We supply research labs that assemble coin cells by hand in argon glove boxes. They need a small hand-pumped hydraulic crimper that presses the cells shut.

1. Volume: 300 a year.
2. It closes CR2016, CR2025 and CR2032 cases (IEC 60086: 20 mm across; 1.6, 2.5 and 3.2 mm high), with no change of parts or settings between sizes.
3. Cells are sealed at 0.8 to 1.2 t. The press must reach at least 1.8 t, and over-pumping must not damage it.
4. It takes our stock pressure gauge: 60 mm case, G1/4 bottom entry, one dial with 0 to 40 MPa and 0 to 2 t. From 0.8 t up, the tonne scale must be true within 5 %.
5. Some labs seal to a height instead. Offer a positive stop for all three sizes, in steps of at most 0.15 mm.
6. At least 15 mm stands open for loading with tweezers. The cell must come free by itself when the press opens, and must not be shorted by the tooling.
7. One operator closes a cell every 90 seconds, with at most 40 N on the lever at 1.8 t.
8. A 200 N pull against either end of the lever's travel does no damage.
9. Lever upright, it fits within 240 mm wide, 190 mm deep and 380 mm high. In use the lever may reach out in front. Mass with oil: at most 14 kg.
10. It stands unfixed on a smooth floor while sealing at 1.2 t, and can be fastened down for rougher use.
11. The box has no mains or compressed air for it. Electrolyte splashes on the tooling, which is wiped with ethanol. Oil must stay off the cells.

The designer's answer:

**What the dial dictates**

The gauge is given, and its two scales fix the ram. 2 t is 19.6 kN, and it has to read 40 MPa, so the working area must be 490 mm². A ram of 25 mm has 491 mm². A 32 mm ram would give 2 t at 24.4 MPa, and the tonne scale would be wrong throughout. I design the press for the full 2 t, which covers the 1.8 t asked for.

I can seal the ram as a piston in a long honed bore, or let a plain ram pass through one fixed seal. I take the plain ram. For the ram, only a steel cylinder 45 mm long then needs honing, and the chamber below it is an ordinary bore, 34.5 mm across. The return spring stands there in the oil, preloaded to about 155 N. It costs some accuracy, which I come back to at the end.

**Forty newtons and ninety seconds**

The open gap is 18 mm. A CR2032 needs 20.5 mm of ram travel and a CR2016 needs 22.1 mm. All of that is pumped, because I want one simple pump stage.

An eccentric with 3 mm throw drives the plunger 3.87 mm while the lever swings 85°. With a 10 mm plunger, a stroke moves 78.5 × 3.87 = 304 mm³ and lifts the ram 0.62 mm. A CR2016 takes 36 strokes, or 54 s at 40 strokes a minute. The grip's middle is 275 mm from the shaft. At 1.8 t the plunger carries 36 × 78.5 + 71 N of spring, about 2.9 kN, so the hand needs 2.9 kN × 3 / 275 = 32 N before friction. At 2 t it is 35 N.

A 12 mm plunger would ask for 45 N at 1.8 t, over the limit. An 8 mm one would need 56 strokes, or 84 s, which leaves no time to handle the cell. So 10 mm stays.

A needle roller, 25 mm across, runs on the eccentric and pushes the plunger's hardened head, so the 3.2 kN at 2 t is rolled and not rubbed. The shaft is case-hardened 16MnCr5, because needles run directly on it.

**Keeping it on its feet**

Pulling a lever forward tips a light press. With the block alone on the floor, I estimate that the weight would hold it down with about 8.4 N m about the front edge. If the hardest point of the stroke came with the lever upright, 35 N at 300 mm above the floor would give 10.5 N m, and the block alone would tip at 2 t. I set the eccentric so that the hardest point comes at 60° of swing, where the hand bears down more than it pulls. The peak is then 32.8 N × 229 mm = 7.5 N m, near 40°. Every full stroke ends on a stop, though, and there the block alone would lift at the back from about 47 N with the lever forward, and at the front from about 22 N with it upright. So two feet of aluminium bar, 15 mm high, reach 30 mm out in front, under the knob, and 20 mm out behind, where the bar ends short of the pump plug. Two M6 screws hold each foot, and the rubber sole runs on under both. Two M8 holes underneath, 100 mm apart, allow bolting down.

The stops must not load the pump. Two lugs on the lever's hub meet two teeth of an 8 mm steel plate at both ends of the swing. I design for 250 N at the grip. In the lever, the worst section is the root of its M14 x 1.5 thread: 250 N × 262 mm over 176 mm³ is about 370 MPa, which quenched and tempered 42CrMo4, with a yield of at least 750 MPa, carries. Each tooth takes 250 N × 275 / (2 × 11) = 3.1 kN, about 90 MPa at flank and root, where S355 yields at 355 MPa.

**One block**

Base, tank and oil ways are one block, 172 x 135 x 120 mm. A separate pump and tank would add pipes and joints at 40 MPa inside a glove box. In 7075-T6 the block weighs about 6.7 kg; in steel it would be over 18 kg and break the mass limit alone. The hoop stress round the cylinder's seat is 40 × (57² + 19²) / (57² − 19²) = 50 MPa. Where a drilling breaks in I allow three times that, plus the 40 MPa inside it: 190 MPa. Plate this thick yields at about 260 MPa, so it holds a single load; its fatigue isn't shown and must be worked out before release. At 300 a year I mill it from solid, since a casting could have pores in walls that hold pressure. Every ball seats on steel, and ram and plunger run in steel.

Inlet, outlet and relief valves stand in the tank's floor, under one cover. The relief ball sits on a 2 mm jet, and a spring set to 123 N opens it at 39 MPa, 1 MPa before the end of the dial. The release valve is a screw with a ball tip that opens in half a turn. The oil enters the ram's chamber at its top, so air leaves with the oil.

**Frame**

A C-frame gives the best access, but it leans. With an aluminium upright 60 mm wide and 40 mm deep, its centre 60 mm behind the ram's axis, 2 t would tilt the upper die by 0.0076 rad, or 0.15 mm across a cell. A wider or steel one leans less but weighs more. Two columns share the load evenly, 9.8 kN each. The M14 screws at their tops see 85 MPa, more than the columns themselves, so four columns would only block the way in.

I place the columns on a diagonal, at 41.5 mm in x and y. Side by side at the same distance, the right one would stand in the tank's cover. They are turned from C45 and chromed. Pilots at both ends locate the crosshead, a 22 mm plate of 7075-T6.

**Three cells, one nest**

The cell lies on a fixed core, 20 mm across, inside a sprung ring with a bore of 20.05 mm. The ring stands 3.5 mm above the core, 0.3 mm more than a finished CR2032, so a plain ring would have to be pushed down before tweezers could grip the cell. Two milled slots, 6 mm wide and down to the core's top, let them in. When the ring meets the sealing cup it yields, and the core lifts the cell into the cup, whose 0.8 mm radius curls the rim. Each size simply pushes the ring down a different amount, up to 4.1 mm, so nothing is changed over.

For sealing to a height, a nut under the ring screws up the core's M16 x 1 thread and stops the ring. Ten notches give 0.1 mm steps over 2.5 mm. Right down, the nut only keeps the empty dies 0.5 mm apart.

A sprung ejector with a PTFE pad pushes the cell out of the cup with about 77 N, and keeps cap and can apart electrically. Cup, core and ring are hardened 440C, the bodies 420 and 304, all turned.

**Buying and building**

I buy the gauge and its swivel union, needle bearings, seals, balls, screw plugs and standard screws. The feet, the sole and the gallery plugs go on first, then the pump: inner bearing, sleeve, spring and plunger, then the shaft with its roller, the housing and the stop plate. The valves follow through the tank. The ram and its spring go into the chamber, and the cylinder is pressed down and screwed home over them. Release valve, lever, cover and gauge come next. Both dies are built aside and fitted last, with the columns and crosshead.

**Against the brief**

- Three sizes without a change: met.
- Force: enough by calculation, to be tested. The relief valve opens at 39 MPa, where 39 × 491 N less about 0.24 kN for the ram's spring leaves 18.9 kN, or 1.93 t, from which seal friction has yet to come off. Opening at 40.5 MPa would use the whole scale, but 0.5 MPa past the end of the dial can strain the gauge. Over-pumping ends at the same valve, below the 40 MPa the parts are sized for; the block's fatigue is open.
- Tonne scale within 5 %: to be tested. At 0.8 t the return spring takes 241 N of 7,845 N, or 3.1 %, and seal friction comes on top. So does the gauge's own error: class 1.6, common at this size, allows 0.64 MPa, or 4 %, and 7.1 % in all would miss. The buyer must name the class; at 1.6 a finer gauge and a softer return spring are needed, and at 1.0, with 5.6 % in all, still the softer spring.
- Height stop: met, 0.1 mm steps.
- Opening: met, 18 mm. Ejection from the cup is to be tested; the pad insulates the cap. Tweezers grip the cell through the ring's two slots.
- 90 seconds: to be tested. Pumping takes 54 s at worst, before valve losses and the oil's compression.
- Hand force: 32 N at 1.8 t on paper; friction is to be tested.
- 200 N on the stops: met by calculation for lever and stops, but only with the press bolted down. Unfixed, it lifts at the back from about 80 N on the forward stop, and at the front from about 30 N on the upright one. Whether 200 N must also be safe unfixed is to be asked of the buyer; until then this stays open.
- Size: met, 212 x 186 x 342 mm with the lever upright and the release open. The pump plug's head stands 2 mm out of the back, because its tip must clear the roller; that gap is only 0.9 mm, and less with a long plug on a thin washer, so each plug must be measured and a long one shortened.
- Mass: met, about 13 kg of 14: block 6.7, columns and crosshead 1.7, dies 1.6, ram and cylinder 0.8, the rest 2.1 with oil.
- Standing free at 1.2 t: to be tested. Between the stops even the block alone would hold by estimate, 4.6 N m against 8.4 N m. On the stops the feet count. With 118 N of weight on them, a little less than there is, the press should hold (8.4 + 118 × 0.03) / 0.149 = 80 N on the forward stop and (6.6 + 118 × 0.02) / 0.3 = 30 N on the upright one. Pumping at 1.2 t takes (24 × 78.5 + 71) N × 3 / 275 = 21 N before friction, but a brisk hand meets the stops harder than that. Dry rubber won't slide at 30 N, a quarter of the weight.
- Environment: no supply is needed. The cell touches only stainless steel and PTFE. The ejector's spring is wound from stainless wire, since plain spring steel could rust there; it pushes about a tenth less. A wiper under the ram's cap guards the seal; oil tightness is to be tested. Its polyurethane can swell in electrolyte, so it must pass a soak in that and in ethanol, or give way to PTFE.
- Die alignment: I estimate 0.2 mm at worst from all fits, inside the cup's 0.3 mm lead-in; to be tested.

**To do next**

All of this must be done before release.

1. Measure how hard brisk pumping pulls on both stops; it must stay under the feet's 80 N and 30 N, with a margin, or the stops need buffers.
2. Set the relief valve to 39 MPa against a master gauge, and measure the force with a load cell between the dies.
3. Try the slotted ring and the ejector's spring on all three cells.
4. Work out the block's fatigue, and soak the wiper in electrolyte and ethanol.
5. Ask the buyer for the gauge's class, and whether 200 N on the stops must be safe unfixed.

design.py (build123d, millimetres) builds the pieces and their assembly, and ends with product, the parts list, where each made piece names the folder of its shop programs. Its other words: bodies: what moves as one, the first standing still; joins: how the copies of a body hold; joints: a tree, each at 0 in the pose drawn; after: joints that move first; holds_by: the pair that keeps a setting, or hand, or load; stops: copies that meet at the end of a range; followers: pushed along until they touch; springs: their two ends; order: each copy with the way it comes from, and how far; show: about six seconds of the product at work; comes_out: pulls right out; prop: only held or worked on; yearly: how many are made in a year; spec: the ratings, loads, sizes and flows of such a product; drives: what moves each axis; tools: tool points with their payload; fills: oil, gas, sand, potting or vacuum in a vessel, not drawn. Part 1 of 4:

FILE: design.py
"""Manual hydraulic coin cell crimper, 0 to 2 t. The origin is on the bench, under the ram."""

from math import atan2, copysign, cos, degrees, pi, radians, sin, sqrt, tan

from build123d import *


UP, DOWN, RIGHT, LEFT, BACK, FRONT = (0, 0, 1), (0, 0, -1), (1, 0, 0), (-1, 0, 0), (0, 1, 0), (0, -1, 0)

# Ratings
RATED_NEWTONS = 19600  # what the parts are designed for
RAM_NEWTONS = 18900  # what the ram gives when the relief valve opens, less its return spring
SEALING_NEWTONS = 11800
HAND_NEWTONS = 250  # a hand's full force, against the lever's stops; pumping at 2 t takes 35
RATED_BAR = 400
OIL_LITRES = 0.12  # fills the oil ways, and the tank to about 12 under its cover

# Fits and edges
RUNNING = 0.04  # play, on the diameter
SLIP = 0.05
LAPPED = 0.02
NEEDLE_FIT = 0.02  # a raceway (f6) is this much under its size, and the needles' circle (F6) as much over
LOOSE = 0.1
TIGHT = 0.03  # interference, on the diameter
WIDE_TIGHT = 0.04  # the same from 14 across
SOFT_TIGHT = 0.09  # the same for PTFE and mesh
EDGE = 0.5  # chamfer
FINE_EDGE = 0.3
LEAD_IN = 1
MOUTH = 2 * FINE_EDGE  # a tapped or reamed hole is countersunk this much over its size
UNDERCUT_DEPTH = 0.3  # DIN 509 E
UNDERCUT_W = 2.5
UNDERCUT_R = 0.6
UNDERCUT_ANGLE = 15
HARD_CHROME = 0.015  # a side
DRILL_POINT = 118
SEAL_LEAD_ANGLE = 30
SEAL_LEAD_L = 1.2
SEAL_MOUTH = 2 * SEAL_LEAD_L * tan(radians(SEAL_LEAD_ANGLE))

# Threads
PITCH = {3: 0.5, 4: 0.7, 5: 0.8, 6: 1, 8: 1.25, 10: 1.5, 12: 1.75, 14: 2, 16: 2}  # ISO 261 coarse
CLEARANCE = {4: 4.5, 5: 5.5, 6: 6.6, 8: 9, 10: 11, 14: 15}
FINE_PITCH = 1.5
PORT_PITCH = 1
FILLER_PITCH = 0.75
RUN_OUT = {0.75: 1, 1: 1.5, 1.5: 2.5, 2: 4}  # by pitch: length of the groove in which a thread ends
UNDER_ROOT = {0.75: 0.6, 1: 0.8, 1.5: 1.15, 2: 1.5}  # by pitch: depth of that groove, and the chamfer at the tip
SPARE_THREAD = 2.5  # millimetres tapped past a screw's tip
SPARE_DRILLED = 2.5  # pitches drilled past the tap

# Small O-rings and their grooves
SMALL_CORD = 1.5
SMALL_GROOVE_DEPTH = 1.2
SMALL_GROOVE_W = 2.1
SMALL_RING_BORE = 5.5

# Block
BLOCK_LEFT = -57
BLOCK_RIGHT = 115
BLOCK_FRONT = -78
BLOCK_BACK = 57
BLOCK_W, BLOCK_L = BLOCK_RIGHT - BLOCK_LEFT, BLOCK_BACK - BLOCK_FRONT
BLOCK_X, BLOCK_Y = (BLOCK_LEFT + BLOCK_RIGHT) / 2, (BLOCK_FRONT + BLOCK_BACK) / 2
BLOCK_H = 121
SLOPE_FOOT_Z = 85
SLOPE_TOP_Y = -57
SLOPE_ANGLE = degrees(atan2(BLOCK_H - SLOPE_FOOT_Z, SLOPE_TOP_Y - BLOCK_FRONT))
BLOCK_CORNER = 3
BLOCK_EDGE = 1
GAUGE_Y = 38

# Rubber sole, and the holes by which the press can be bolted to a bench or glove-box floor
SOLE_T = 1
SOLE_INSET = 1.5
SOLE_CORNER = 4
BLOCK_Z = SOLE_T
ANCHOR_M = 8
ANCHOR_DEPTH = 16
ANCHOR_SPAN = 100
ANCHORS = [(BLOCK_X, BLOCK_Y + side * ANCHOR_SPAN / 2) for side in (-1, 1)]

# Feet, which keep the press standing when the lever meets its stops
FOOT_H = 15
FOOT_Z = BLOCK_Z + FOOT_H / 2
FRONT_FOOT_L = BLOCK_W - 2 * BLOCK_CORNER
FRONT_FOOT_REACH = 30
BACK_FOOT_L = 120  # ends short of the pump plug
BACK_FOOT_REACH = 20
FRONT_FOOT = (BLOCK_X, BLOCK_FRONT, FOOT_Z)
BACK_FOOT = (BLOCK_LEFT + BLOCK_CORNER + BACK_FOOT_L / 2, BLOCK_BACK, FOOT_Z)
FEET = [(FRONT_FOOT, FRONT, FRONT_FOOT_L, FRONT_FOOT_REACH), (BACK_FOOT, BACK, BACK_FOOT_L, BACK_FOOT_REACH)]
FOOT_GRIP = 13  # what the counterbore leaves under a screw's head
FOOT_CBORE_D = 11
FOOT_SCREW_M = 6
FOOT_SCREW_L = 25
FOOT_SCREW_DEPTH = FOOT_SCREW_L - FOOT_GRIP + SPARE_THREAD
FOOT_SCREW_SPAN = 80
FOOT_SCREWS = [((x + side * FOOT_SCREW_SPAN / 2, y, z), way) for (x, y, z), way, _, _ in FEET for side in (-1, 1)]

# Tank, under the cover
PUMP_X = 85
TANK_W = 36
TANK_L = 72
TANK_Y = -15
TANK_FLOOR = 72
TANK_CORNER = 9
FLOOD_D = 5  # lets oil down to the eccentric
FLOOD_X = 93
FLOOD_Y = 11
TANK_CORD = 2
TANK_GROOVE_W = 2.7
TANK_GROOVE_DEPTH = 1.5
TANK_GROOVE_OFFSET = 2.8

# Oil ways
GALLERY_D = 5
GALLERY_Z = 54
GALLERY_END_X = 64
FEED_Z = 76  # at the top of the ram's chamber, so that no air stays in it
BRANCH_D = 4
DUCT_D = 3

# Valve ports and gallery plugs
PORT_M = 10
PORT_DEPTH = 10
PORT_DRILLED = 12.5
PORT_SHANK = 9
PORT_SPOT = 0.5  # the spot face that centres the washer
PORT_Z = TANK_FLOOR - PORT_SPOT
WASHER_D = 14
WASHER_T = 1
WASHER_PLAY = 0.2
PLUG_M = 8
PLUG_SHANK = 8
PLUG_HEAD_D = 12
PLUG_HEAD_H = 3
PLUG_KEY = 4
PLUG_RECESS_D = 13
PLUG_DRILLED = 23
PLUG_RECESS = PLUG_HEAD_H + WASHER_T
BACK_PLUGS = [(PUMP_X, BLOCK_BACK, GALLERY_Z), (0, BLOCK_BACK, FEED_Z)]
RIGHT_PLUGS = [(BLOCK_RIGHT, 0, GALLERY_Z), (BLOCK_RIGHT, GAUGE_Y, FEED_Z)]
PLUG_SEATS = [(Vector(mouth) - Vector(way) * PLUG_RECESS, way) for mouths, way in ((BACK_PLUGS, BACK), (RIGHT_PLUGS, RIGHT)) for mouth in mouths]

# Tank cover
COVER_W = 60
COVER_L = 114
COVER_T = 3
COVER_CORNER = 2
UNION_HOLE_D = 20.5
COVER_TOP = BLOCK_H + COVER_T
COVER_SCREW_M = 4
COVER_SCREW_L = 12
COVER_SCREW_DEPTH = 11
COVER_SCREW_X = 24
COVER_SCREW_Y = 51
COVER_SCREWS = [(x, y) for x in (-COVER_SCREW_X, COVER_SCREW_X) for y in (-COVER_SCREW_Y, COVER_SCREW_Y)]

# Filler screw
FILLER_Y = -41
FILLER_D = 18.5
FILLER_H = 12
FILLER_SHANK = 6
FILLER_KNURL_FROM = 1
FILLER_KNURL_TO = 9.5
FILLER_CROWN_D = 17.8
FILLER_DIMPLE_D = 4
KNURL_TEETH = 32
KNURL_ROWS = 7
KNURL_FOOT = 0.95  # share of a diamond's pitch
KNURL_CREST = 0.3
KNURL_STEP = (FILLER_KNURL_TO - FILLER_KNURL_FROM) / (KNURL_ROWS - 1)
KNURL_DEPTH = (FILLER_D - FILLER_CROWN_D) / 2
FILLER_CORD = 2
FILLER_GROOVE_D = 15
FILLER_GROOVE_DEPTH = 1.6
VENT_FLAT = 4  # from the axis

# Columns
COLUMN_D = 24
COLUMN_AT = 41.5  # from the ram's axis, in x and y
COLUMNS = [(-COLUMN_AT, COLUMN_AT), (COLUMN_AT, -COLUMN_AT)]
COLUMN_FLATS = 20
COLUMN_FLAT_Z = 19
COLUMN_FLAT_H = 16.5
COLUMN_FLAT_ANGLES = (45, 120)
COLUMN_STUD_M = 16
COLUMN_STUD_L = 30
COLUMN_RECESS = 2.5
COLUMN_RECESS_D = 23  # bored H7, in block and crosshead
COLUMN_Z = BLOCK_H - COLUMN_RECESS

# Crosshead
HEAD_W = 113
HEAD_T = 22
HEAD_TOP = 290
HEAD_Z = HEAD_TOP - HEAD_T
COLUMN_L = HEAD_Z + COLUMN_RECESS - COLUMN_Z
COLUMN_SCREW_M = 14
COLUMN_SCREW_L = 25
COLUMN_SCREW_DEPTH = 23
COLUMN_CBORE_D = 23
COLUMN_CBORE = 14
HOLDER_SCREW_M = 10
HOLDER_SCREW_L = 35
HOLDER_CBORE_D = 18
HOLDER_CBORE = 10

# Cylinder: a ram of 25 has 491 mm2, so that 2 t reads 40 MPa; heights from its nose
PISTON_D = 25
RAM_AREA = pi / 4 * PISTON_D**2
CYLINDER_D = 55
CYLINDER_H = 45
CYLINDER_Z = BLOCK_H - CYLINDER_H
CYLINDER_NOSE_D = 33
CYLINDER_NOSE_L = 6
CYLINDER_M = 36
CYLINDER_LAND_D = 38
CYLINDER_LAND_FROM = 21
CYLINDER_HEAD_FROM = 33
SPANNER_HOLE_D = 5
SPANNER_HOLE_DEPTH = 6
SPANNER_HOLE_R = 22
SPANNER_HOLES = [(x, 0, CYLINDER_H) for x in (-SPANNER_HOLE_R, SPANNER_HOLE_R)]

# The ram's blind chamber; depths from the top of the block
CHAMBER_D = CYLINDER_M - FINE_PITCH
CHAMBER_DEPTH = 107
CHAMBER_RECESS = CYLINDER_H - CYLINDER_HEAD_FROM
CHAMBER_BORED = CYLINDER_H - CYLINDER_LAND_FROM + EDGE
CHAMBER_TAPPED = CYLINDER_H - CYLINDER_NOSE_L + SPARE_THREAD

# Seals of the cylinder
RAM_CORD = 3
RAM_GROOVE_DEPTH = 2.6
RAM_GROOVE_W = 5.2
BACKUP_T = 1.4
BACKUP_SLIT = 0.3
ROD_GROOVE_Z = 30
LAND_CORD = 2
LAND_GROOVE_DEPTH = 1.5
LAND_GROOVE_W = 4.1
LAND_GROOVE_Z = 24

# Snap-in rod wiper, whose lip stands out of the cylinder
WIPER_D = 33
WIPER_BASE_H = 5
WIPER_H = 6.5
WIPER_NECK_D = 29.5
WIPER_NECK_H = 5.5
WIPER_HEEL_D = 26
WIPER_LIP_W = 0.5
WIPER_MOUTH_D = 30  # the shoulder that keeps it in
WIPER_Z = 39

# Ram
RAM_Z = BLOCK_H - CHAMBER_DEPTH
RAM_TOP = 134.5
CAP_SOCKET_D = 24  # under the ram's size, so that the seals pass over its neck untouched
RAM_D, RAM_END_D = (d - RUNNING - 2 * HARD_CHROME for d in (PISTON_D, CAP_SOCKET_D))  # as ground, before plating
RAM_SHANK_TO = 108  # at full size past the wiper's lip
RAM_LEAD_L = 1
RAM_LAND_D = 16
RAM_LAND_H = 1
RAM_FLANGE_D = 33
RAM_FLANGE_TO = 4
FULL_STROKE = 25  # with the dies out
RAM_COLLAR_D = 27
RAM_COLLAR_TO = CYLINDER_Z - FULL_STROKE - RAM_Z
RAM_NECK_D = 20.5
RAM_NECK_W = 5.5
RAM_POCKET_D = 12
RAM_POCKET = 7

# Cell: IEC 60086 CR2032
CELL_D = 20
CELL_H = 3.2
CELL_RIM_H = 2.8
CELL_CAP_D = 16.5
CRIMP_R = 0.8  # curls the can's rim
NEST_D = CELL_D + SLIP

# Lower die
FLANGE_D = 59.5
DIE_D = 45
CAP_Z = 122.5
CAP_CONE_Z = 137.5
CAP_TOP = 144.5
CAP_SCREW_M = 5
CAP_SCREW_L = 20
CAP_SCREW_Z = 127.5
CAP_SCREW_WAYS = (FRONT, RIGHT, BACK, LEFT)
LID_Z = 176
LID_D = 45.5
LID_T = 5
RING_D = 30.5
RING_TOP = 189.5
TWEEZER_SLOT_W = 6
LID_BORE = RING_D + 2 * LOOSE

# Inside the lower die
SPIGOT_D = 24
SPIGOT_H = 2
SPIGOT_RECESS = 2.3
DIE_RIM_GAP = 0.1  # the body stands on its spigot, right under the core
DIE_FLOOR_Z = 148.5
DIE_STEP_Z = 162
DIE_ROOM_D = 35.5
DIE_SLOT_L = 16
DIE_SLOT_H = 5
DIE_SLOT_DEPTH = 7
LID_M = 40
LID_SHANK = 5.5
LID_THREAD_DEPTH = 7
RING_FLANGE_D = 38
RING_FLANGE_T = 3
RING_TRAVEL = 4.8  # 0.7 more than a CR2016, the thinnest cell, takes
RING_Z = LID_Z - LID_SHANK - RING_FLANGE_T
CORE_TOP = 186
CORE_M = 16
CORE_FOOT_D = 14
CORE_FOOT_DEPTH = 2
CORE_SCREW_M = 6
CORE_SCREW_L = 25
CORE_SCREW_DEPTH = 15.5
LIMIT_D = 35
LIMIT_H = RING_Z - RING_TRAVEL - DIE_FLOOR_Z
LIMIT_FLANGE_T = 5
LIMIT_COLLAR_D = 28
LIMIT_NOTCHES = 10  # one for each 0.1 of height
LIMIT_NOTCH_D = 6
LIMIT_NOTCH_AT = 19  # from the axis to a notch's centre
LIMIT_TRAVEL = 2.5  # from 0.7 under a CR2016 to 0.2 over a CR2032
CORE_STEM_L = LIMIT_H + LIMIT_TRAVEL
JAM_M = 4
JAM_L = 6
JAM_POINT_D = JAM_M - 2 * EDGE
JAM_Z = 152
JAM_ANGLE = 45
JAM_WAY = tuple(Vector(RIGHT).rotate(Axis.Z, JAM_ANGLE))
JAM_TRAVEL = 1.4  # takes its point out of the notch

# Upper die
HOLDER_CONE_Z = 258
HOLDER_NECK_D = 43
HOLDER_Z = 251
UPPER_Z = 214
CUP_D = 41
CUP_Z = 207.5
CUP_LIP_D = 26
CUP_LIP_H = 2
NOSE_EDGE = 1

# Inside the upper die
HOLDER_M = 36
HOLDER_SHANK = 12
HOLDER_THREAD_DEPTH = 14.5
HOLDER_BORED = 17.5
HOLDER_POCKET = 4
REGISTER_D = 38
EJECTOR_ROOF_Z = HOLDER_Z - HOLDER_SHANK + HOLDER_POCKET
CUP_SHANK_D = 30
CUP_SHANK_L = 9.5
CUP_DEPTH = 1.8
CUP_BORE = 17.5
EJECTOR_ROOM_D = 22
EJECTOR_FLANGE_D = 21.5
EJECTOR_FLANGE_T = 3
EJECTOR_STEM_D = 13
EJECTOR_TRAVEL = 3
PAD_D = 17
PAD_T = 7.5
PAD_HOLE_D = 10
PAD_HOLE_DEPTH = 5.5
PAD_SPIGOT_L = 5
PAD_KNURL_DEPTH = 0.2
CUP_TOP = UPPER_Z + CUP_SHANK_L
STROKE = CUP_Z + CUP_DEPTH - CORE_TOP - CELL_RIM_H

# Lever
SHAFT_Y = 25
SHAFT_Z = 25
SWING = 85  # degrees forward from upright
HUB_X = 132
HUB_D = 31
HUB_L = 21
HUB_EDGE = 1.5
HUB_NECK_D = 27
LEVER_X = HUB_X + HUB_L / 2
LEVER_D = 14
GRIP_Z = 259
GRIP_L = 82.5
GRIP_D = 24
GRIP_FOOT_D = 20.5
GRIP_TAPER_L = 36.5
GRIP_ROUND = 3.5

# Inside the grip and hub
GRIP_SOCKET = 20
GRIP_M = 10
GRIP_STUD_L = 25
LEVER_SOCKET = 2.5
LEVER_THREAD_L = 17
LEVER_TAPPED = LEVER_SOCKET + LEVER_THREAD_L + SPARE_THREAD
LEVER_DRILLED = 24.5
HUB_GAP = 0.5  # to what lies before and behind its lugs
HUB_NECK_L = HUB_X - BLOCK_RIGHT - HUB_GAP
HUB_BORE_END = 0.5  # past the neck
HUB_PIN_X = 127.5
HUB_PIN_D = 4
HUB_PIN_L = 26
LEVER_Z = SHAFT_Z + HUB_D / 2 - LEVER_SOCKET - LEVER_THREAD_L
LEVER_L = GRIP_Z + GRIP_SOCKET - LEVER_Z

# Lever's stop plate
PLATE_W = 56
PLATE_H = 44
PLATE_T = 8
PLATE_CORNER = 8
PLATE_WINDOW_D = 32
TEETH_AT = (0, 180)
TOOTH_ANGLE = 40
TOOTH_TIP_D = 17.5
TOOTH_ROOT_R = 2
NOTCH_ANGLE = TOOTH_ANGLE + SWING
NOTCHES_FROM = [middle + TOOTH_ANGLE / 2 - NOTCH_ANGLE for middle in TEETH_AT]
PLATE_SCREW_M = 5
PLATE_SCREW_L = 16
PLATE_SCREW_DEPTH = PLATE_SCREW_L - PLATE_T + SPARE_THREAD
PLATE_SCREW_Y = 20
PLATE_SCREW_Z = 14
PLATE_SCREWS = [(y, z) for y in (-PLATE_SCREW_Y, PLATE_SCREW_Y) for z in (-PLATE_SCREW_Z, PLATE_SCREW_Z)]

# Eccentric shaft, its roller and its thrust washer
THROW = 3  # the eccentric's offset
ECCENTRIC_D = 17
ROLLER_D = 25  # needle bearing NK 17/20
ROLLER_W = 20
THRUST_WASHER_D = 24  # DIN 5405-3 AS 1024
THRUST_WASHER_T = 1
CRANK_ROOM_D = 32
CRANK_ROOM_W = 24
END_PLAY = 0.2
HARDEST_AT = 60  # degrees of swing; the hand then bears down more than it pulls forward, and the press stands at 2 t
THROW_ANGLE = 90 - HARDEST_AT
SHAFT_D = 16
JOURNAL_D = 10
JOURNAL_L = 11.5
ECCENTRIC_RACE_D, SHAFT_RACE_D, JOURNAL_RACE_D = (d - NEEDLE_FIT for d in (ECCENTRIC_D, SHAFT_D, JOURNAL_D))
WEB_D = 26
WEB_T = 2
WEB_FACE = CRANK_ROOM_W / 2 - END_PLAY
SHAFT_END = HUB_X + HUB_BORE_END - HUB_GAP - PUMP_X
ECCENTRIC_FROM = THRUST_WASHER_T - WEB_FACE
ECCENTRIC_TO = WEB_FACE - WEB_T
ECCENTRIC_Y = SHAFT_Y + THROW * sin(radians(HARDEST_AT))
ECCENTRIC_Z = SHAFT_Z + THROW * cos(radians(HARDEST_AT))
ROLLER_X = PUMP_X + (ECCENTRIC_FROM + ECCENTRIC_TO - ROLLER_W) / 2

# Needle bearings DIN 618 HK 1010 and HK 1612, shaft housing and seal
INNER_BEARING_D = 14
INNER_BEARING_W = 10
INNER_BEARING_BORED = 11.5
OUTER_BEARING_D = 22
OUTER_BEARING_W = 12
BEARING_TIGHT = 0.015  # a drawn cup's interference, as in a seat of N6
BEARING_SUNK = 0.3  # so that the cups' lips take no thrust
CRANK_FLOOR_X = PUMP_X - CRANK_ROOM_W / 2
HOUSING_REACH = BLOCK_RIGHT - CRANK_FLOOR_X - CRANK_ROOM_W
HOUSING_HEAD_D = 37
HOUSING_HEAD_T = 3
HOUSING_RECESS_D = 37.5
HOUSING_RING_BORE = 29
HOUSING_CORD = 2
HOUSING_GROOVE_Z = -12
HOUSING_GROOVE_DEPTH = 1.5
HOUSING_GROOVE_W = 2.7
LIP_SEAL_D = 24
LIP_SEAL_W = 5
LIP_SEAL_DEPTH = 5.5
LIP_GRIP = 0.4

# Plunger
PUMP_Z = 27.5  # in line with the roller
PUMP_DUCT_Z = 30  # high in the bore, so that air leaves with the oil
PLUNGER_D = 10
PLUNGER_L = 24.5
PLUNGER_PILOT_D = 14.5  # centres the spring
PLUNGER_PILOT_L = 1.5
PLUNGER_HEAD_D = 18.5
PLUNGER_HEAD_T = 2.5
PLUNGER_HEAD_Z = PLUNGER_L + PLUNGER_PILOT_L
PLUNGER_TOP = PLUNGER_HEAD_Z + PLUNGER_HEAD_T
PLUNGER_GROOVE_Z = 4
PLUNGER_GROOVE_D = 7  # JIS B 2401 P7, with one back-up ring
PLUNGER_GROOVE_W = 3.9
PLUNGER_RING_BORE = 6.8
PLUNGER_CORD = 1.9
PLUNGER_BACKUP_T = 1.25
PLUNGER_SPARE = 1  # travel left when the lever is on its forward stop
PLUNGER_TRAVEL = THROW * (sin(radians(HARDEST_AT)) + sin(radians(SWING - HARDEST_AT)))
PLUNGER_Y = ECCENTRIC_Y - ROLLER_D / 2 - PLUNGER_TOP
LIFT_A_STROKE = pi / 4 * PLUNGER_D**2 * PLUNGER_TRAVEL / RAM_AREA

# Pump sleeve; lengths from its nose
SLEEVE_Y = -17.5
SLEEVE_M = 20
SLEEVE_NOSE_D = 18
SLEEVE_NOSE_L = 3.5
SLEEVE_THREAD_TO = 12
SLEEVE_HEX = 13
SLEEVE_GUIDE_D = 14.5  # the hexagon's corners, turned to guide the spring
SLEEVE_WASHER_BORE = 13
SLEEVE_WASHER_T = 1.5
SLEEVE_FLOOR_Y = SLEEVE_Y - SLEEVE_WASHER_T
SLEEVE_L = PLUNGER_Y + PLUNGER_L - PLUNGER_TRAVEL - PLUNGER_SPARE - SLEEVE_Y
PUMP_ROOM_Y = SLEEVE_Y + SLEEVE_THREAD_TO - EDGE  # a deep socket takes the whole hexagon
SLEEVE_TAPPED_Y = -16.5

# Pump plug: DIN 908
PUMP_PLUG_M = 22
PUMP_PLUG_SHANK = 14
PUMP_PLUG_HEAD_D = 27
PUMP_PLUG_HEAD_H = 4
PUMP_PLUG_KEY = 10
PUMP_PLUG_WASHER_T = 1.5
PUMP_PLUG_RECESS_D = 28
PUMP_PLUG_RECESS = 3.5  # keeps the plug's tip clear of the roller
PUMP_PLUG_TAPPED = PUMP_PLUG_RECESS - PUMP_PLUG_WASHER_T + PUMP_PLUG_SHANK + SPARE_THREAD
PUMP_PLUG_SEAT = (PUMP_X, BLOCK_BACK - PUMP_PLUG_RECESS, PUMP_Z)

# Check valves, on seats of 90 degrees
BALL_D = 6
BALL_SEAT_D = 5
VALVE_BORE = 8
VALVE_HEX = 12
VALVE_CROWN = 0.8
VALVE_COLLAR_T = 2.5
VALVE_Z = PORT_Z + WASHER_T
INLET_SEAT_Z = 32.5
INLET_FLOOR_Z = 28
INLET_POCKET_D = 5.2
INLET_POCKET_Z = 19
INLET_H = 14
INLET_BORE = 5
INLET_BORE_DEPTH = 47
FILTER_D = 10
FILTER_T = 2
FILTER_PITCH = 1.8
FILTER_HOLE_D = 1.4
OUTLET_Y = -24
OUTLET_FLOOR_Z = 41
OUTLET_SEAT_H = 6
OUTLET_HEAD_H = 8.5
OUTLET_PIN_D = 3.5
OUTLET_PIN_L = 19.5
VALVE_PORTS = INLET_PORT, OUTLET_PORT, RELIEF_PORT = [(PUMP_X, y, PORT_Z) for y in (FILLER_Y, OUTLET_Y, 0)]

# Relief valve
RELIEF_BALL_D = 3
RELIEF_BORE = 10.2
RELIEF_JET_D = 2  # reamed H7
RELIEF_HEX = 22  # its socket passes over the lock nut
RELIEF_H = 38
RELIEF_FLOOR = 3.5
RELIEF_M = 12
RELIEF_TAPPED = 11
RELIEF_SCREW_L = 16
RELIEF_NUT_HEX = 18
RELIEF_NUT_H = 6
RELIEF_VENTS = (5.3, 19)
GUIDE_D = 10
GUIDE_T = 4.5
GUIDE_NOSE_D = 6
GUIDE_NOSE_L = 2.5
GUIDE_CUP_D = 2.8
GUIDE_STEM_D = 5.5
RELIEF_FITTED = 20.64  # the spring's length at which the valve opens at 39 MPa, before the end of the dial
RELIEF_LIFT = 1.5

# Release valve; depths from the block's front
RELEASE_X = 69
RETURN_X = 71
RETURN_Y = -39
RELEASE_TURN = 180  # degrees from shut to open
RELEASE_M = 20
RELEASE_SHANK = 13
RELEASE_DRILLED = 18.5
RELEASE_HEX = 24
RELEASE_HEAD_H = 6
RELEASE_LAND_D = 14.5
RELEASE_LAND_Z = -26
RELEASE_GROOVE_Z = -23
RELEASE_RING_BORE = 12
RELEASE_L = 46
RELEASE_NECK_D = 12.5
RELEASE_NOSE_L = 4
RELEASE_BALL_D = 5
RELEASE_SEAT_D = 4
RELEASE_FLOOR = 40
RELEASE_CROSS = 37  # the hole by which the oil leaves
RELEASE_TAPPED = 24

# Release gland and stem
GLAND_M = 14
GLAND_SHANK = 5.5
GLAND_HEX = 17
GLAND_HEAD_H = 3.5
GLAND_TAPPED = 7
GLAND_BORED = 9.5
STEM_D = 8
STEM_M = 10
STEM_TIP_D = 6.5
STEM_LIP = 0.7  # past the ball's centre
STEM_TIP_L = 4.5
STEM_GROOVES = (7.5, 12)
STEM_THREAD_FROM = 23
STEM_COLLAR_D = 12
STEM_COLLAR_T = 2
RELEASE_LIFT = PITCH[STEM_M] * RELEASE_TURN / 360

# Release knob
KNOB_Y = -88.5
KNOB_D = 52
KNOB_H = 19.5
KNOB_RIM_FROM = 10
KNOB_RIM_TO = 15
KNOB_CROWN_R = 24
KNOB_LOBES = 6
KNOB_ROOT_D = 44.5
KNOB_SCALLOP_R = 15
KNOB_LOBE_ROUND = 1
KNOB_CREST_D = 30
KNOB_MOAT_D = 26  # the groove round the button
KNOB_MOAT_R = 1.5
KNOB_MOAT_DEPTH = 1.3
KNOB_BUTTON_DEPTH = 0.5
KNOB_HUB_D = 26
KNOB_HUB_L = 8.5
KNOB_BORE_DEPTH = 12
KNOB_PIN_D = 3
KNOB_PIN_L = 24
KNOB_PIN_Z = 4.5

# Gauge union: ISO 228 G1/4; heights from the top of the block
G_D = 13.16
G_PITCH = 1.337
G_CORE_D = 11.8
G_DEPTH = 13
G_DRILLED = 16
G_SHANK = 10.5
UNION_WASHER_T = 1.5
UNION_COLLAR_D = 18
UNION_HEX = 19
UNION_HEX_FROM = 6.5
UNION_HEX_TO = 14
UNION_BORE = 4
UNION_NECK_D = 9
UNION_HEAD_D = 11.4
UNION_HEAD_Z = 22
UNION_TOP = 27
UNION_ANGLE = 6
NUT_Z = 16
NUT_SKIRT_D = 17.5
NUT_SKIRT_TO = 19
NUT_CRIMPS = 8
NUT_CRIMP_D = 16.5  # across the flats that the crimping jaws leave
NUT_HEX_FROM = 25.5
NUT_TOP = 38
NUT_TAPPED = 12
NUT_ANGLE = 26

# Gauge; depths from the axis of its stem toward the window
GAUGE_Z = 205.5
CASE_D = 60.5
CASE_BACK = -13
CASE_FRONT = 12.5
CASE_WALL = 0.6
BEZEL_D = 62
BEZEL_FROM = 8.5
BEZEL_TO = 15
BEZEL_OPENING = 55.5
BEZEL_ROUND = 2.5
WINDOW_T = 1.5
SOCKET_NECK_D = 11.8
SOCKET_NECK_L = 2
SOCKET_ROUND_L = 4
SOCKET_D = 14
SOCKET_FLATS = 11
SOCKET_TOP = -18
SOCKET_FOOT_Z = BLOCK_H + UNION_TOP + UNION_WASHER_T
GAUGE_WASHER_BORE = 5

# Dial, pointer and movement
DIAL_D = CASE_D - 2 * CASE_WALL
DIAL_Z = 8.5
DIAL_T = 1
SCALE_ANGLE = 270
SCALE_R = 20
TICK_DEPTH = 0.5
PRESSURE_TICKS = 40
FORCE_TICKS = 20
MAIN_TICKS = 4
TICK_L = 1.7
TICK_W = 0.35
MAIN_TICK_L = 3.2
MAIN_TICK_W = 0.7
TICK_GAP = 0.4
POINTER_REST = 129  # degrees from upright
POINTER_L = 23.5
POINTER_TAIL = 13
POINTER_TIP_W = 0.5
POINTER_TAIL_W = 3
POINTER_Z = 10.3
POINTER_T = 0.5
POINTER_HUB_D = 6
POINTER_BOSS_D = 4.5
ARBOR_D = 1.5
REST_PIN_D = 1.6
REST_PIN_ANGLE = 132.4
BOURDON_R = 22
BOURDON_T = 2.5
BOURDON_W = 9
BOURDON_TIP_ANGLE = 30
MOVEMENT_W = 8
MOVEMENT_T = 4
LINK_W = 1.5
LINK_ANGLE = 33


def point_length(d, angle=DRILL_POINT):
    """How far a drill's point runs ahead of the diameter d."""
    return d / 2 / tan(radians(angle / 2))


def seated(ball_d, seat_d):
    """How far a ball's centre stands out of a seat of 90 degrees."""
    return ball_d / sqrt(2) - seat_d / 2


def perched(ball_d, hole_d):
    """How far a ball's centre stands off the rim of a hole."""
    return sqrt(ball_d**2 - hole_d**2) / 2


INLET_BALL_Z = INLET_SEAT_Z - seated(BALL_D, BALL_SEAT_D)
INLET_LIFT = INLET_BALL_Z - INLET_FLOOR_Z - perched(BALL_D, INLET_POCKET_D)
OUTLET_BALL_Z = OUTLET_FLOOR_Z + OUTLET_SEAT_H + seated(BALL_D, BALL_SEAT_D)
OUTLET_LIFT = VALVE_Z - OUTLET_PIN_L - OUTLET_BALL_Z - BALL_D / 2
RELIEF_BALL_Z = VALVE_Z + RELIEF_FLOOR + perched(RELIEF_BALL_D, RELIEF_JET_D)
GUIDE_Z = RELIEF_BALL_Z + seated(RELIEF_BALL_D, GUIDE_CUP_D)
JAM_HEAD_R = LIMIT_NOTCH_AT - perched(LIMIT_NOTCH_D, JAM_POINT_D) + JAM_L
RELEASE_BALL_Y = BLOCK_FRONT + RELEASE_FLOOR - seated(RELEASE_BALL_D, RELEASE_SEAT_D)

# Places along the release stem, from the centre of its ball
STEM_COLLAR_TO = RELEASE_BALL_Y - BLOCK_FRONT + RELEASE_HEAD_H - GLAND_SHANK - RELEASE_LIFT
STEM_COLLAR_FROM = STEM_COLLAR_TO - STEM_COLLAR_T
STEM_PIN_Z = RELEASE_BALL_Y - KNOB_Y + KNOB_PIN_Z
STEM_END = RELEASE_BALL_Y - KNOB_Y + KNOB_BORE_DEPTH - LEAD_IN

# Compression springs: wire, outside diameter, active coils, free length
SPRINGS = {
    "Return spring": (3, 33.5, 7.5, 98),
    "Ring spring": (1.5, 32, 2.5, 25),
    "Ejector spring": (2, 18, 3, 23),
    "Plunger spring": (1.8, 19, 3.5, 26),  # works at every stroke, so to 30% of its strength only
    "Inlet spring": (0.3, 4.8, 10, 11),
    "Outlet spring": (0.3, 4.8, 10, 14),  # light, so that a dry pump drives out its air
    "Relief spring": (1.8, 9.5, 7, 24.3),
}
SPRING_BORE = {name: outer - 2 * wire for name, (wire, outer, _, _) in SPRINGS.items()}
SPRING_SEATS = {
    "Return spring": [("ram", (0, 0, RAM_Z + RAM_FLANGE_TO)), ("frame", (0, 0, CYLINDER_Z))],
    "Ring spring": [("limit nut", (0, 0, DIE_FLOOR_Z + LIMIT_FLANGE_T)), ("ring", (0, 0, RING_Z))],
    "Ejector spring": [("ejector", (0, 0, CUP_TOP + EJECTOR_FLANGE_T)), ("frame", (0, 0, EJECTOR_ROOF_Z))],
    "Plunger spring": [("frame", (PUMP_X, SLEEVE_Y + SLEEVE_THREAD_TO, PUMP_Z)), ("plunger", (PUMP_X, PLUNGER_Y + PLUNGER_HEAD_Z, PUMP_Z))],
    "Inlet spring": [
        ("frame", (PUMP_X, FILLER_Y, INLET_POCKET_Z - point_length(INLET_POCKET_D - SPRINGS["Inlet spring"][1]))),
        ("inlet ball", (PUMP_X, FILLER_Y, INLET_BALL_Z - perched(BALL_D, SPRING_BORE["Inlet spring"]))),
    ],
    "Outlet spring": [
        ("outlet ball", (PUMP_X, OUTLET_Y, OUTLET_BALL_Z + perched(BALL_D, SPRING_BORE["Outlet spring"]))),
        ("frame", (PUMP_X, OUTLET_Y, VALVE_Z - PORT_SHANK)),
    ],
    "Relief spring": [("relief poppet", (PUMP_X, 0, GUIDE_Z + GUIDE_T)), ("frame", (PUMP_X, 0, GUIDE_Z + GUIDE_T + RELIEF_FITTED))],
}

# Standard screws: head diameter and key of ISO 4762 and ISO 10642, key of ISO 4026
CAP_HEADS = {6: (10, 5), 10: (16, 8), 14: (21, 12)}
COUNTERSINK_D = {4: 9, 5: 11.2}
COUNTERSUNK_KEYS = {4: 2.5, 5: 3}
SET_KEYS = {4: 2, 5: 2.5, 12: 6}


# Features


def half_section(*corners):
    """The sketch of a turned shape, from corners (diameter, z)."""
    with BuildSketch(Plane.XZ) as sketch:
        Polygon(*[(d / 2, z) for d, z in corners], align=None)
    return sketch.sketch


def stepped(start, *steps):
    """The half section of a stepped shaft that begins at z = start; each step is (diameter, z of its end)."""
    corners, z = [(0, start)], start
    for d, end in steps:
        corners += [(d, z), (d, end)]
        z = end
    return half_section(*corners, (0, z))


def band(inner_d, outer_d, start, length):
    """The half section of a ring or groove."""
    return half_section((inner_d, start), (outer_d, start), (outer_d, start + length), (inner_d, start + length))


def hexagon(across_flats, plane):
    with BuildSketch(plane) as sketch:
        RegularPolygon(across_flats / 2, 6, major_radius=False)
    return sketch.sketch


def hexagon_head(across_flats, start, end):
    """A hexagon with its corners chamfered at 30 degrees."""
    corners = across_flats / cos(radians(30)) + EDGE
    face_d = across_flats - EDGE
    drop = (corners - face_d) / 2 * tan(radians(30))
    with BuildPart() as head:
        extrude(hexagon(across_flats, Plane.XY.offset(start)), end - start)
        crown = half_section((0, start), (face_d, start), (corners, start + drop), (corners, end - drop), (face_d, end), (0, end))
        revolve(crown, Axis.Z, mode=Mode.INTERSECT)
    return head.part


def drill(at, way, *steps, flat=False):
    """Cuts a stepped hole; each step is (diameter, depth). It ends in a drill's point unless it is flat."""
    corners, z = [(0, 0)], 0
    for d, depth in steps:
        corners += [(d, z), (d, depth)]
        z = depth
    point = 0 if flat else point_length(steps[-1][0])
    section = half_section(*corners, (0, z + point))
    revolve(Plane(at, z_dir=way).location * section, Axis(at, way), mode=Mode.SUBTRACT)


def tapped(m, depth):
    """The steps of a blind hole with a coarse thread."""
    return (m, depth), (m - PITCH[m], depth + SPARE_DRILLED * PITCH[m])


def seal_lead_in(at, way, d):
    """Cuts the cone that eases an O-ring into a bore."""
    section = half_section((0, 0), (d + SEAL_MOUTH, 0), (d, SEAL_LEAD_L), (0, SEAL_LEAD_L))
    revolve(Plane(at, z_dir=way).location * section, Axis(at, way), mode=Mode.SUBTRACT)


def countersink(at, way, d):
    """Cuts a cone of 90 degrees."""
    section = half_section((0, 0), (d, 0), (0, d / 2))
    revolve(Plane(at, z_dir=way).location * section, Axis(at, way), mode=Mode.SUBTRACT)


def tapped_hole(at, way, m, depth):
    drill(at, way, *tapped(m, depth))
    countersink(at, way, m + MOUTH)


def groove(d, depth, start, length):
    """Cuts a groove in a shank of diameter d, or, if the depth is negative, in a bore."""
    revolve(band(d - 2 * depth, d, start, length), Axis.Z, mode=Mode.SUBTRACT)


def thread_ends(builder, m, pitch, shoulder, tip):
    """Chamfers an outside thread's tip, and cuts the groove in which it ends at its shoulder."""
    chamfer(rims(builder, (m, tip)), UNDER_ROOT[pitch])
    groove(m, UNDER_ROOT[pitch], shoulder, copysign(RUN_OUT[pitch], tip - shoulder))


def undercut(builder, d, shoulder, way):
    """Cuts the grinding wheel's run-out at a shoulder; the ground shank lies above it if way is 1, below if -1."""
    root, end = d - 2 * UNDERCUT_DEPTH, shoulder + way * UNDERCUT_W
    ramp = way * UNDERCUT_DEPTH / tan(radians(UNDERCUT_ANGLE))
    revolve(half_section((d, shoulder), (root, shoulder), (root, end - ramp), (d, end)), Axis.Z, mode=Mode.SUBTRACT)
    fillet(rims(builder, (root, shoulder)), UNDERCUT_R)


def small_groove(d, start):
    """Cuts the groove of a small O-ring that seals in a bore of diameter d."""
    groove(d, SMALL_GROOVE_DEPTH, start, SMALL_GROOVE_W)


def rims(builder, *circles):
    """The round edges at each (diameter, z)."""
    return [
        edge
        for edge in builder.edges().filter_by(GeomType.CIRCLE)
        if any(abs(2 * edge.radius - d) < 1e-3 and abs(edge.arc_center.Z - z) < 1e-3 for d, z in circles)
    ]


# Frame and tank


def tank_outline(margin, z):
    """The sketch of the tank's mouth, wider all round by that margin."""
    with BuildSketch(Plane.XY.offset(z)) as sketch, Locations((PUMP_X, TANK_Y)):
        RectangleRounded(TANK_W + 2 * margin, TANK_L + 2 * margin, TANK_CORNER + margin)
    return sketch.sketch


def make_block():
    slope = Plane(Location((0, BLOCK_FRONT, SLOPE_FOOT_Z), (SLOPE_ANGLE, 0, 0)))
    port = (PORT_M, PORT_DEPTH), (PORT_M - PORT_PITCH, PORT_DRILLED)
    plugged = (PLUG_RECESS_D, PLUG_RECESS), (PLUG_M, PLUG_RECESS + PORT_DEPTH), (PLUG_M - PORT_PITCH, PLUG_DRILLED)
    with BuildPart() as block:
        with Locations((BLOCK_LEFT, BLOCK_FRONT, BLOCK_Z)):
            Box(BLOCK_W, BLOCK_L, BLOCK_H - BLOCK_Z, align=Align.MIN)
        chamfer(block.edges().filter_by(Axis.Z), BLOCK_CORNER)
        chamfer(block.edges().filter_by(Plane.XY), BLOCK_EDGE)
        split(bisect_by=slope, keep=Keep.BOTTOM)
        left, *_, right = block.faces().filter_by(slope).edges().sort_by(Axis.X)
        chamfer([left, right], BLOCK_EDGE)
        for x, y in COLUMNS:
            drill((x, y, BLOCK_H), DOWN, (COLUMN_RECESS_D, COLUMN_RECESS), flat=True)
            tapped_hole((x, y, COLUMN_Z), DOWN, COLUMN_STUD_M, COLUMN_STUD_L + SPARE_THREAD)
        chamfer(rims(block, (COLUMN_RECESS_D, BLOCK_H)), FINE_EDGE)

        # Anchor holes
        for x, y in ANCHORS:
            tapped_hole((x, y, BLOCK_Z), UP, ANCHOR_M, ANCHOR_DEPTH)

        # Holes for the feet's screws
        for seat, outward in FOOT_SCREWS:
            tapped_hole(seat, -Vector(outward), FOOT_SCREW_M, FOOT_SCREW_DEPTH)

        # The cylinder's seat, and the ram's chamber under it
        drill(
            (0, 0, BLOCK_H), DOWN,
            (CYLINDER_D, CHAMBER_RECESS),
            (CYLINDER_LAND_D, CHAMBER_BORED),
            (CYLINDER_M, CHAMBER_TAPPED),
            (CHAMBER_D, CHAMBER_DEPTH),
            flat=True,
        )
        chamfer(rims(block, (CYLINDER_D, BLOCK_H)), EDGE)
        seal_lead_in((0, 0, BLOCK_H - CHAMBER_RECESS), DOWN, CYLINDER_LAND_D)

        # Tank, the groove of its O-ring, and the hole that floods the eccentric
        extrude(tank_outline(0, TANK_FLOOR), BLOCK_H - TANK_FLOOR, mode=Mode.SUBTRACT)
        outer, inner = (tank_outline(TANK_GROOVE_OFFSET + side * TANK_GROOVE_W / 2, BLOCK_H) for side in (1, -1))
        extrude(outer - inner, -TANK_GROOVE_DEPTH, mode=Mode.SUBTRACT)
        for x, y in COVER_SCREWS:
            tapped_hole((PUMP_X + x, y, BLOCK_H), DOWN, COVER_SCREW_M, COVER_SCREW_DEPTH)
        drill((FLOOD_X, FLOOD_Y, TANK_FLOOR), DOWN, (FLOOD_D, TANK_FLOOR - PUMP_Z))

        # Pump bore from the back, shaft bore from the right
        drill(
            (PUMP_X, BLOCK_BACK, PUMP_Z), FRONT,
            (PUMP_PLUG_RECESS_D, PUMP_PLUG_RECESS),
            (PUMP_PLUG_M, PUMP_PLUG_TAPPED),
            (PUMP_PLUG_M - FINE_PITCH, BLOCK_BACK - PUMP_ROOM_Y),
            (SLEEVE_M, BLOCK_BACK - SLEEVE_TAPPED_Y),
            (SLEEVE_M - FINE_PITCH, BLOCK_BACK - SLEEVE_FLOOR_Y),
            flat=True,
        )
        drill((PUMP_X, SLEEVE_FLOOR_Y, PUMP_DUCT_Z), FRONT, (DUCT_D, SLEEVE_FLOOR_Y - FILLER_Y))
        drill(
            (BLOCK_RIGHT, SHAFT_Y, SHAFT_Z), LEFT,
            (HOUSING_RECESS_D, HOUSING_HEAD_T),
            (CRANK_ROOM_D, BLOCK_RIGHT - CRANK_FLOOR_X),
            (INNER_BEARING_D, BLOCK_RIGHT - CRANK_FLOOR_X + INNER_BEARING_BORED),
            flat=True,
        )
        countersink(PUMP_PLUG_SEAT, FRONT, PUMP_PLUG_M + MOUTH)
        countersink((CRANK_FLOOR_X, SHAFT_Y, SHAFT_Z), LEFT, INNER_BEARING_D + MOUTH)
        seal_lead_in((BLOCK_RIGHT - HOUSING_HEAD_T, SHAFT_Y, SHAFT_Z), LEFT, CRANK_ROOM_D)
        for y, z in PLATE_SCREWS:
            tapped_hole((BLOCK_RIGHT, SHAFT_Y + y, SHAFT_Z + z), LEFT, PLATE_SCREW_M, PLATE_SCREW_DEPTH)

        # Inlet, outlet and relief ports in the tank's floor
        drill(INLET_PORT, DOWN, *port, (VALVE_BORE, PORT_Z - INLET_FLOOR_Z), (INLET_POCKET_D, PORT_Z - INLET_POCKET_Z))
        drill(
            OUTLET_PORT, DOWN,
            (PORT_M, PORT_DEPTH),
            (PORT_M - PORT_PITCH, PORT_Z - OUTLET_FLOOR_Z - OUTLET_SEAT_H),
            (VALVE_BORE, PORT_Z - OUTLET_FLOOR_Z),
            (DUCT_D, PORT_Z - PUMP_DUCT_Z + EDGE),
        )
        drill(RELIEF_PORT, DOWN, *port, (DUCT_D, PORT_Z - GALLERY_Z))
        for mouth in VALVE_PORTS:
            drill(mouth, UP, (WASHER_D + WASHER_PLAY, PORT_SPOT), flat=True)
            countersink(mouth, DOWN, PORT_M + MOUTH)

        # Pressure gallery from the outlet valve to release and gauge, and from the gauge's riser to the ram
        drill(BACK_PLUGS[0], FRONT, *plugged, (GALLERY_D, BLOCK_BACK - OUTLET_Y))
        drill(RIGHT_PLUGS[0], LEFT, *plugged, (GALLERY_D, BLOCK_RIGHT - GALLERY_END_X))
        drill(BACK_PLUGS[1], FRONT, *plugged, (GALLERY_D, BLOCK_BACK - PISTON_D / 2))
        drill(RIGHT_PLUGS[1], LEFT, *plugged, (GALLERY_D, BLOCK_RIGHT))
        drill((PUMP_X, GAUGE_Y, BLOCK_H), DOWN, (G_D, G_DEPTH), (G_CORE_D, G_DRILLED), (GALLERY_D, BLOCK_H - GALLERY_Z))
        countersink((PUMP_X, GAUGE_Y, BLOCK_H), DOWN, G_D + MOUTH)
        for seat, outward in PLUG_SEATS:
            countersink(seat, -Vector(outward), PLUG_M + MOUTH)

        # Release valve's cavity and its return to the tank
        drill(
            (RELEASE_X, BLOCK_FRONT, GALLERY_Z), BACK,
            (RELEASE_M, RELEASE_SHANK + SPARE_THREAD),
            (RELEASE_M - FINE_PITCH, RELEASE_DRILLED),
            (RELEASE_LAND_D, RELEASE_L + WASHER_T),
            (DUCT_D, -BLOCK_FRONT),
        )
        countersink((RELEASE_X, BLOCK_FRONT, GALLERY_Z), BACK, RELEASE_M + MOUTH)
        seal_lead_in((RELEASE_X, BLOCK_FRONT + RELEASE_DRILLED, GALLERY_Z), BACK, RELEASE_LAND_D)
        drill((RETURN_X, RETURN_Y, TANK_FLOOR), DOWN, (BRANCH_D, TANK_FLOOR - GALLERY_Z))
    return block.part


def make_sole():
    """Grips the bench right out to the ends of the feet, so that the whole depth resists the pull on the lever."""
    with BuildPart() as sole:
        with BuildSketch():
            RectangleRounded(BLOCK_W - 2 * SOLE_INSET, BLOCK_L - 2 * SOLE_INSET, SOLE_CORNER)
            for (x, _, _), way, length, reach in FEET:
                depth = BLOCK_L / 2 + reach - SOLE_INSET
                with Locations((x - BLOCK_X, way[1] * depth / 2)):
                    RectangleRounded(length - 2 * SOLE_INSET, depth, SOLE_CORNER)
            with GridLocations(0, ANCHOR_SPAN, 1, 2):
                Circle(CLEARANCE[ANCHOR_M] / 2, mode=Mode.SUBTRACT)
        extrude(amount=SOLE_T)
    return sole.part


def make_foot(length, reach):
    """A flat bar, screwed to the block's face; z points away from the block."""
    with BuildPart() as foot:
        Box(length, FOOT_H, reach, align=(Align.CENTER, Align.CENTER, Align.MIN))
        chamfer(foot.faces().sort_by(Axis.Z)[-1].edges(), EDGE)
        for x in (-FOOT_SCREW_SPAN / 2, FOOT_SCREW_SPAN / 2):
            drill((x, 0, reach), DOWN, (FOOT_CBORE_D, reach - FOOT_GRIP), (CLEARANCE[FOOT_SCREW_M], reach))
    return foot.part

def make_column():
    """A pilot at each end holds the crosshead, and so the upper die, on the ram's axis."""
    pilot = COLUMN_RECESS_D - RUNNING
    with BuildPart() as column:
        revolve(stepped(-COLUMN_STUD_L, (COLUMN_STUD_M, 0), (pilot, COLUMN_L)), Axis.Z)
        start, end = COLUMN_RECESS, COLUMN_L - COLUMN_RECESS
        revolve(half_section((pilot, start), (COLUMN_D, start + EDGE), (COLUMN_D, end - EDGE), (pilot, end)), Axis.Z)
        thread_ends(column, COLUMN_STUD_M, PITCH[COLUMN_STUD_M], 0, -COLUMN_STUD_L)
        chamfer(rims(column, (pilot, 0), (pilot, COLUMN_L)), FINE_EDGE)
        tapped_hole((0, 0, COLUMN_L), DOWN, COLUMN_SCREW_M, COLUMN_SCREW_DEPTH)
        with BuildSketch(Plane.XY.offset(COLUMN_FLAT_Z)):
            with PolarLocations(COLUMN_FLATS / 2, 2):
                Rectangle(COLUMN_D, COLUMN_D, align=(Align.MIN, Align.CENTER))
        extrude(amount=COLUMN_FLAT_H, mode=Mode.SUBTRACT)
    return column.part


def make_crosshead():
    """The seats of both columns and of the die holder are bored in one holding."""
    half = HEAD_W / 2
    with BuildPart() as head:
        with BuildSketch():
            Polygon((-half, half), (-half, 0), (0, -half), (half, -half), (half, 0), (0, half), align=None)
        extrude(amount=HEAD_T)
        chamfer(head.edges().filter_by(Axis.Z), EDGE)
        chamfer(head.edges().filter_by(Plane.XY), EDGE)
        for x, y in COLUMNS:
            drill((x, y, HEAD_T), DOWN, (COLUMN_CBORE_D, COLUMN_CBORE), (CLEARANCE[COLUMN_SCREW_M], HEAD_T))
            drill((x, y, 0), UP, (COLUMN_RECESS_D, COLUMN_RECESS), flat=True)
        drill((0, 0, HEAD_T), DOWN, (HOLDER_CBORE_D, HOLDER_CBORE), (CLEARANCE[HOLDER_SCREW_M], HEAD_T))
        drill((0, 0, 0), UP, (SPIGOT_D, SPIGOT_RECESS), flat=True)
        chamfer(rims(head, (COLUMN_CBORE_D, HEAD_T), (HOLDER_CBORE_D, HEAD_T), (COLUMN_RECESS_D, 0), (SPIGOT_D, 0)), FINE_EDGE)
    return head.part


def make_tank_cover():
    with BuildPart() as cover:
        with BuildSketch() as plate:
            Rectangle(COVER_W, COVER_L)
            chamfer(plate.vertices(), COVER_CORNER)
            with Locations((0, FILLER_Y)):
                Circle(PORT_M / 2, mode=Mode.SUBTRACT)
            with Locations((0, GAUGE_Y)):
                Circle(UNION_HOLE_D / 2, mode=Mode.SUBTRACT)
        extrude(amount=COVER_T)
        with Locations(*[(x, y, COVER_T) for x, y in COVER_SCREWS]):
            CounterSinkHole(CLEARANCE[COVER_SCREW_M] / 2, COUNTERSINK_D[COVER_SCREW_M] / 2, counter_sink_angle=90)
    return cover.part


def knurl_tooth():
    """One diamond of the filler's knurl, standing along +X."""
    width, height = pi * FILLER_CROWN_D / KNURL_TEETH, 2 * KNURL_STEP
    with BuildPart() as tooth:
        for radius, size in (FILLER_CROWN_D / 2 - SLIP, KNURL_FOOT), (FILLER_D / 2, KNURL_CREST):
            with BuildSketch(Plane.YZ.offset(radius)):
                w, h = size * width / 2, size * height / 2
                Polygon((w, 0), (0, h), (-w, 0), (0, -h), align=None)
        loft(ruled=True)
    return tooth.part


def make_filler_screw():
    tooth = knurl_tooth()
    upper_half, lower_half = (split(tooth, Plane.XY, keep) for keep in (Keep.TOP, Keep.BOTTOM))
    with BuildPart() as filler:
        revolve(stepped(-FILLER_SHANK, (PORT_M, 0), (FILLER_CROWN_D, FILLER_H)), Axis.Z)
        thread_ends(filler, PORT_M, FILLER_PITCH, 0, -FILLER_SHANK)
        chamfer(rims(filler, (FILLER_CROWN_D, FILLER_H)), FINE_EDGE)
        chamfer(rims(filler, (FILLER_CROWN_D, 0)), FILLER_KNURL_FROM - KNURL_DEPTH)
        revolve(band(PORT_M, FILLER_GROOVE_D, 0, FILLER_GROOVE_DEPTH), Axis.Z, mode=Mode.SUBTRACT)
        countersink((0, 0, FILLER_H), DOWN, FILLER_DIMPLE_D)
        # The flat vents the tank once the screw is slackened
        with Locations((0, VENT_FLAT, 0)):
            Box(PORT_M, PORT_M, FILLER_SHANK, align=(Align.CENTER, Align.MIN, Align.MAX), mode=Mode.SUBTRACT)
        rows = [up(0, 0, FILLER_KNURL_FROM + row * KNURL_STEP, row * 180 / KNURL_TEETH) for row in range(KNURL_ROWS)]
        with PolarLocations(0, KNURL_TEETH):
            add([rows[0] * upper_half, *[row * tooth for row in rows[1:-1]], rows[-1] * lower_half])
    return filler.part
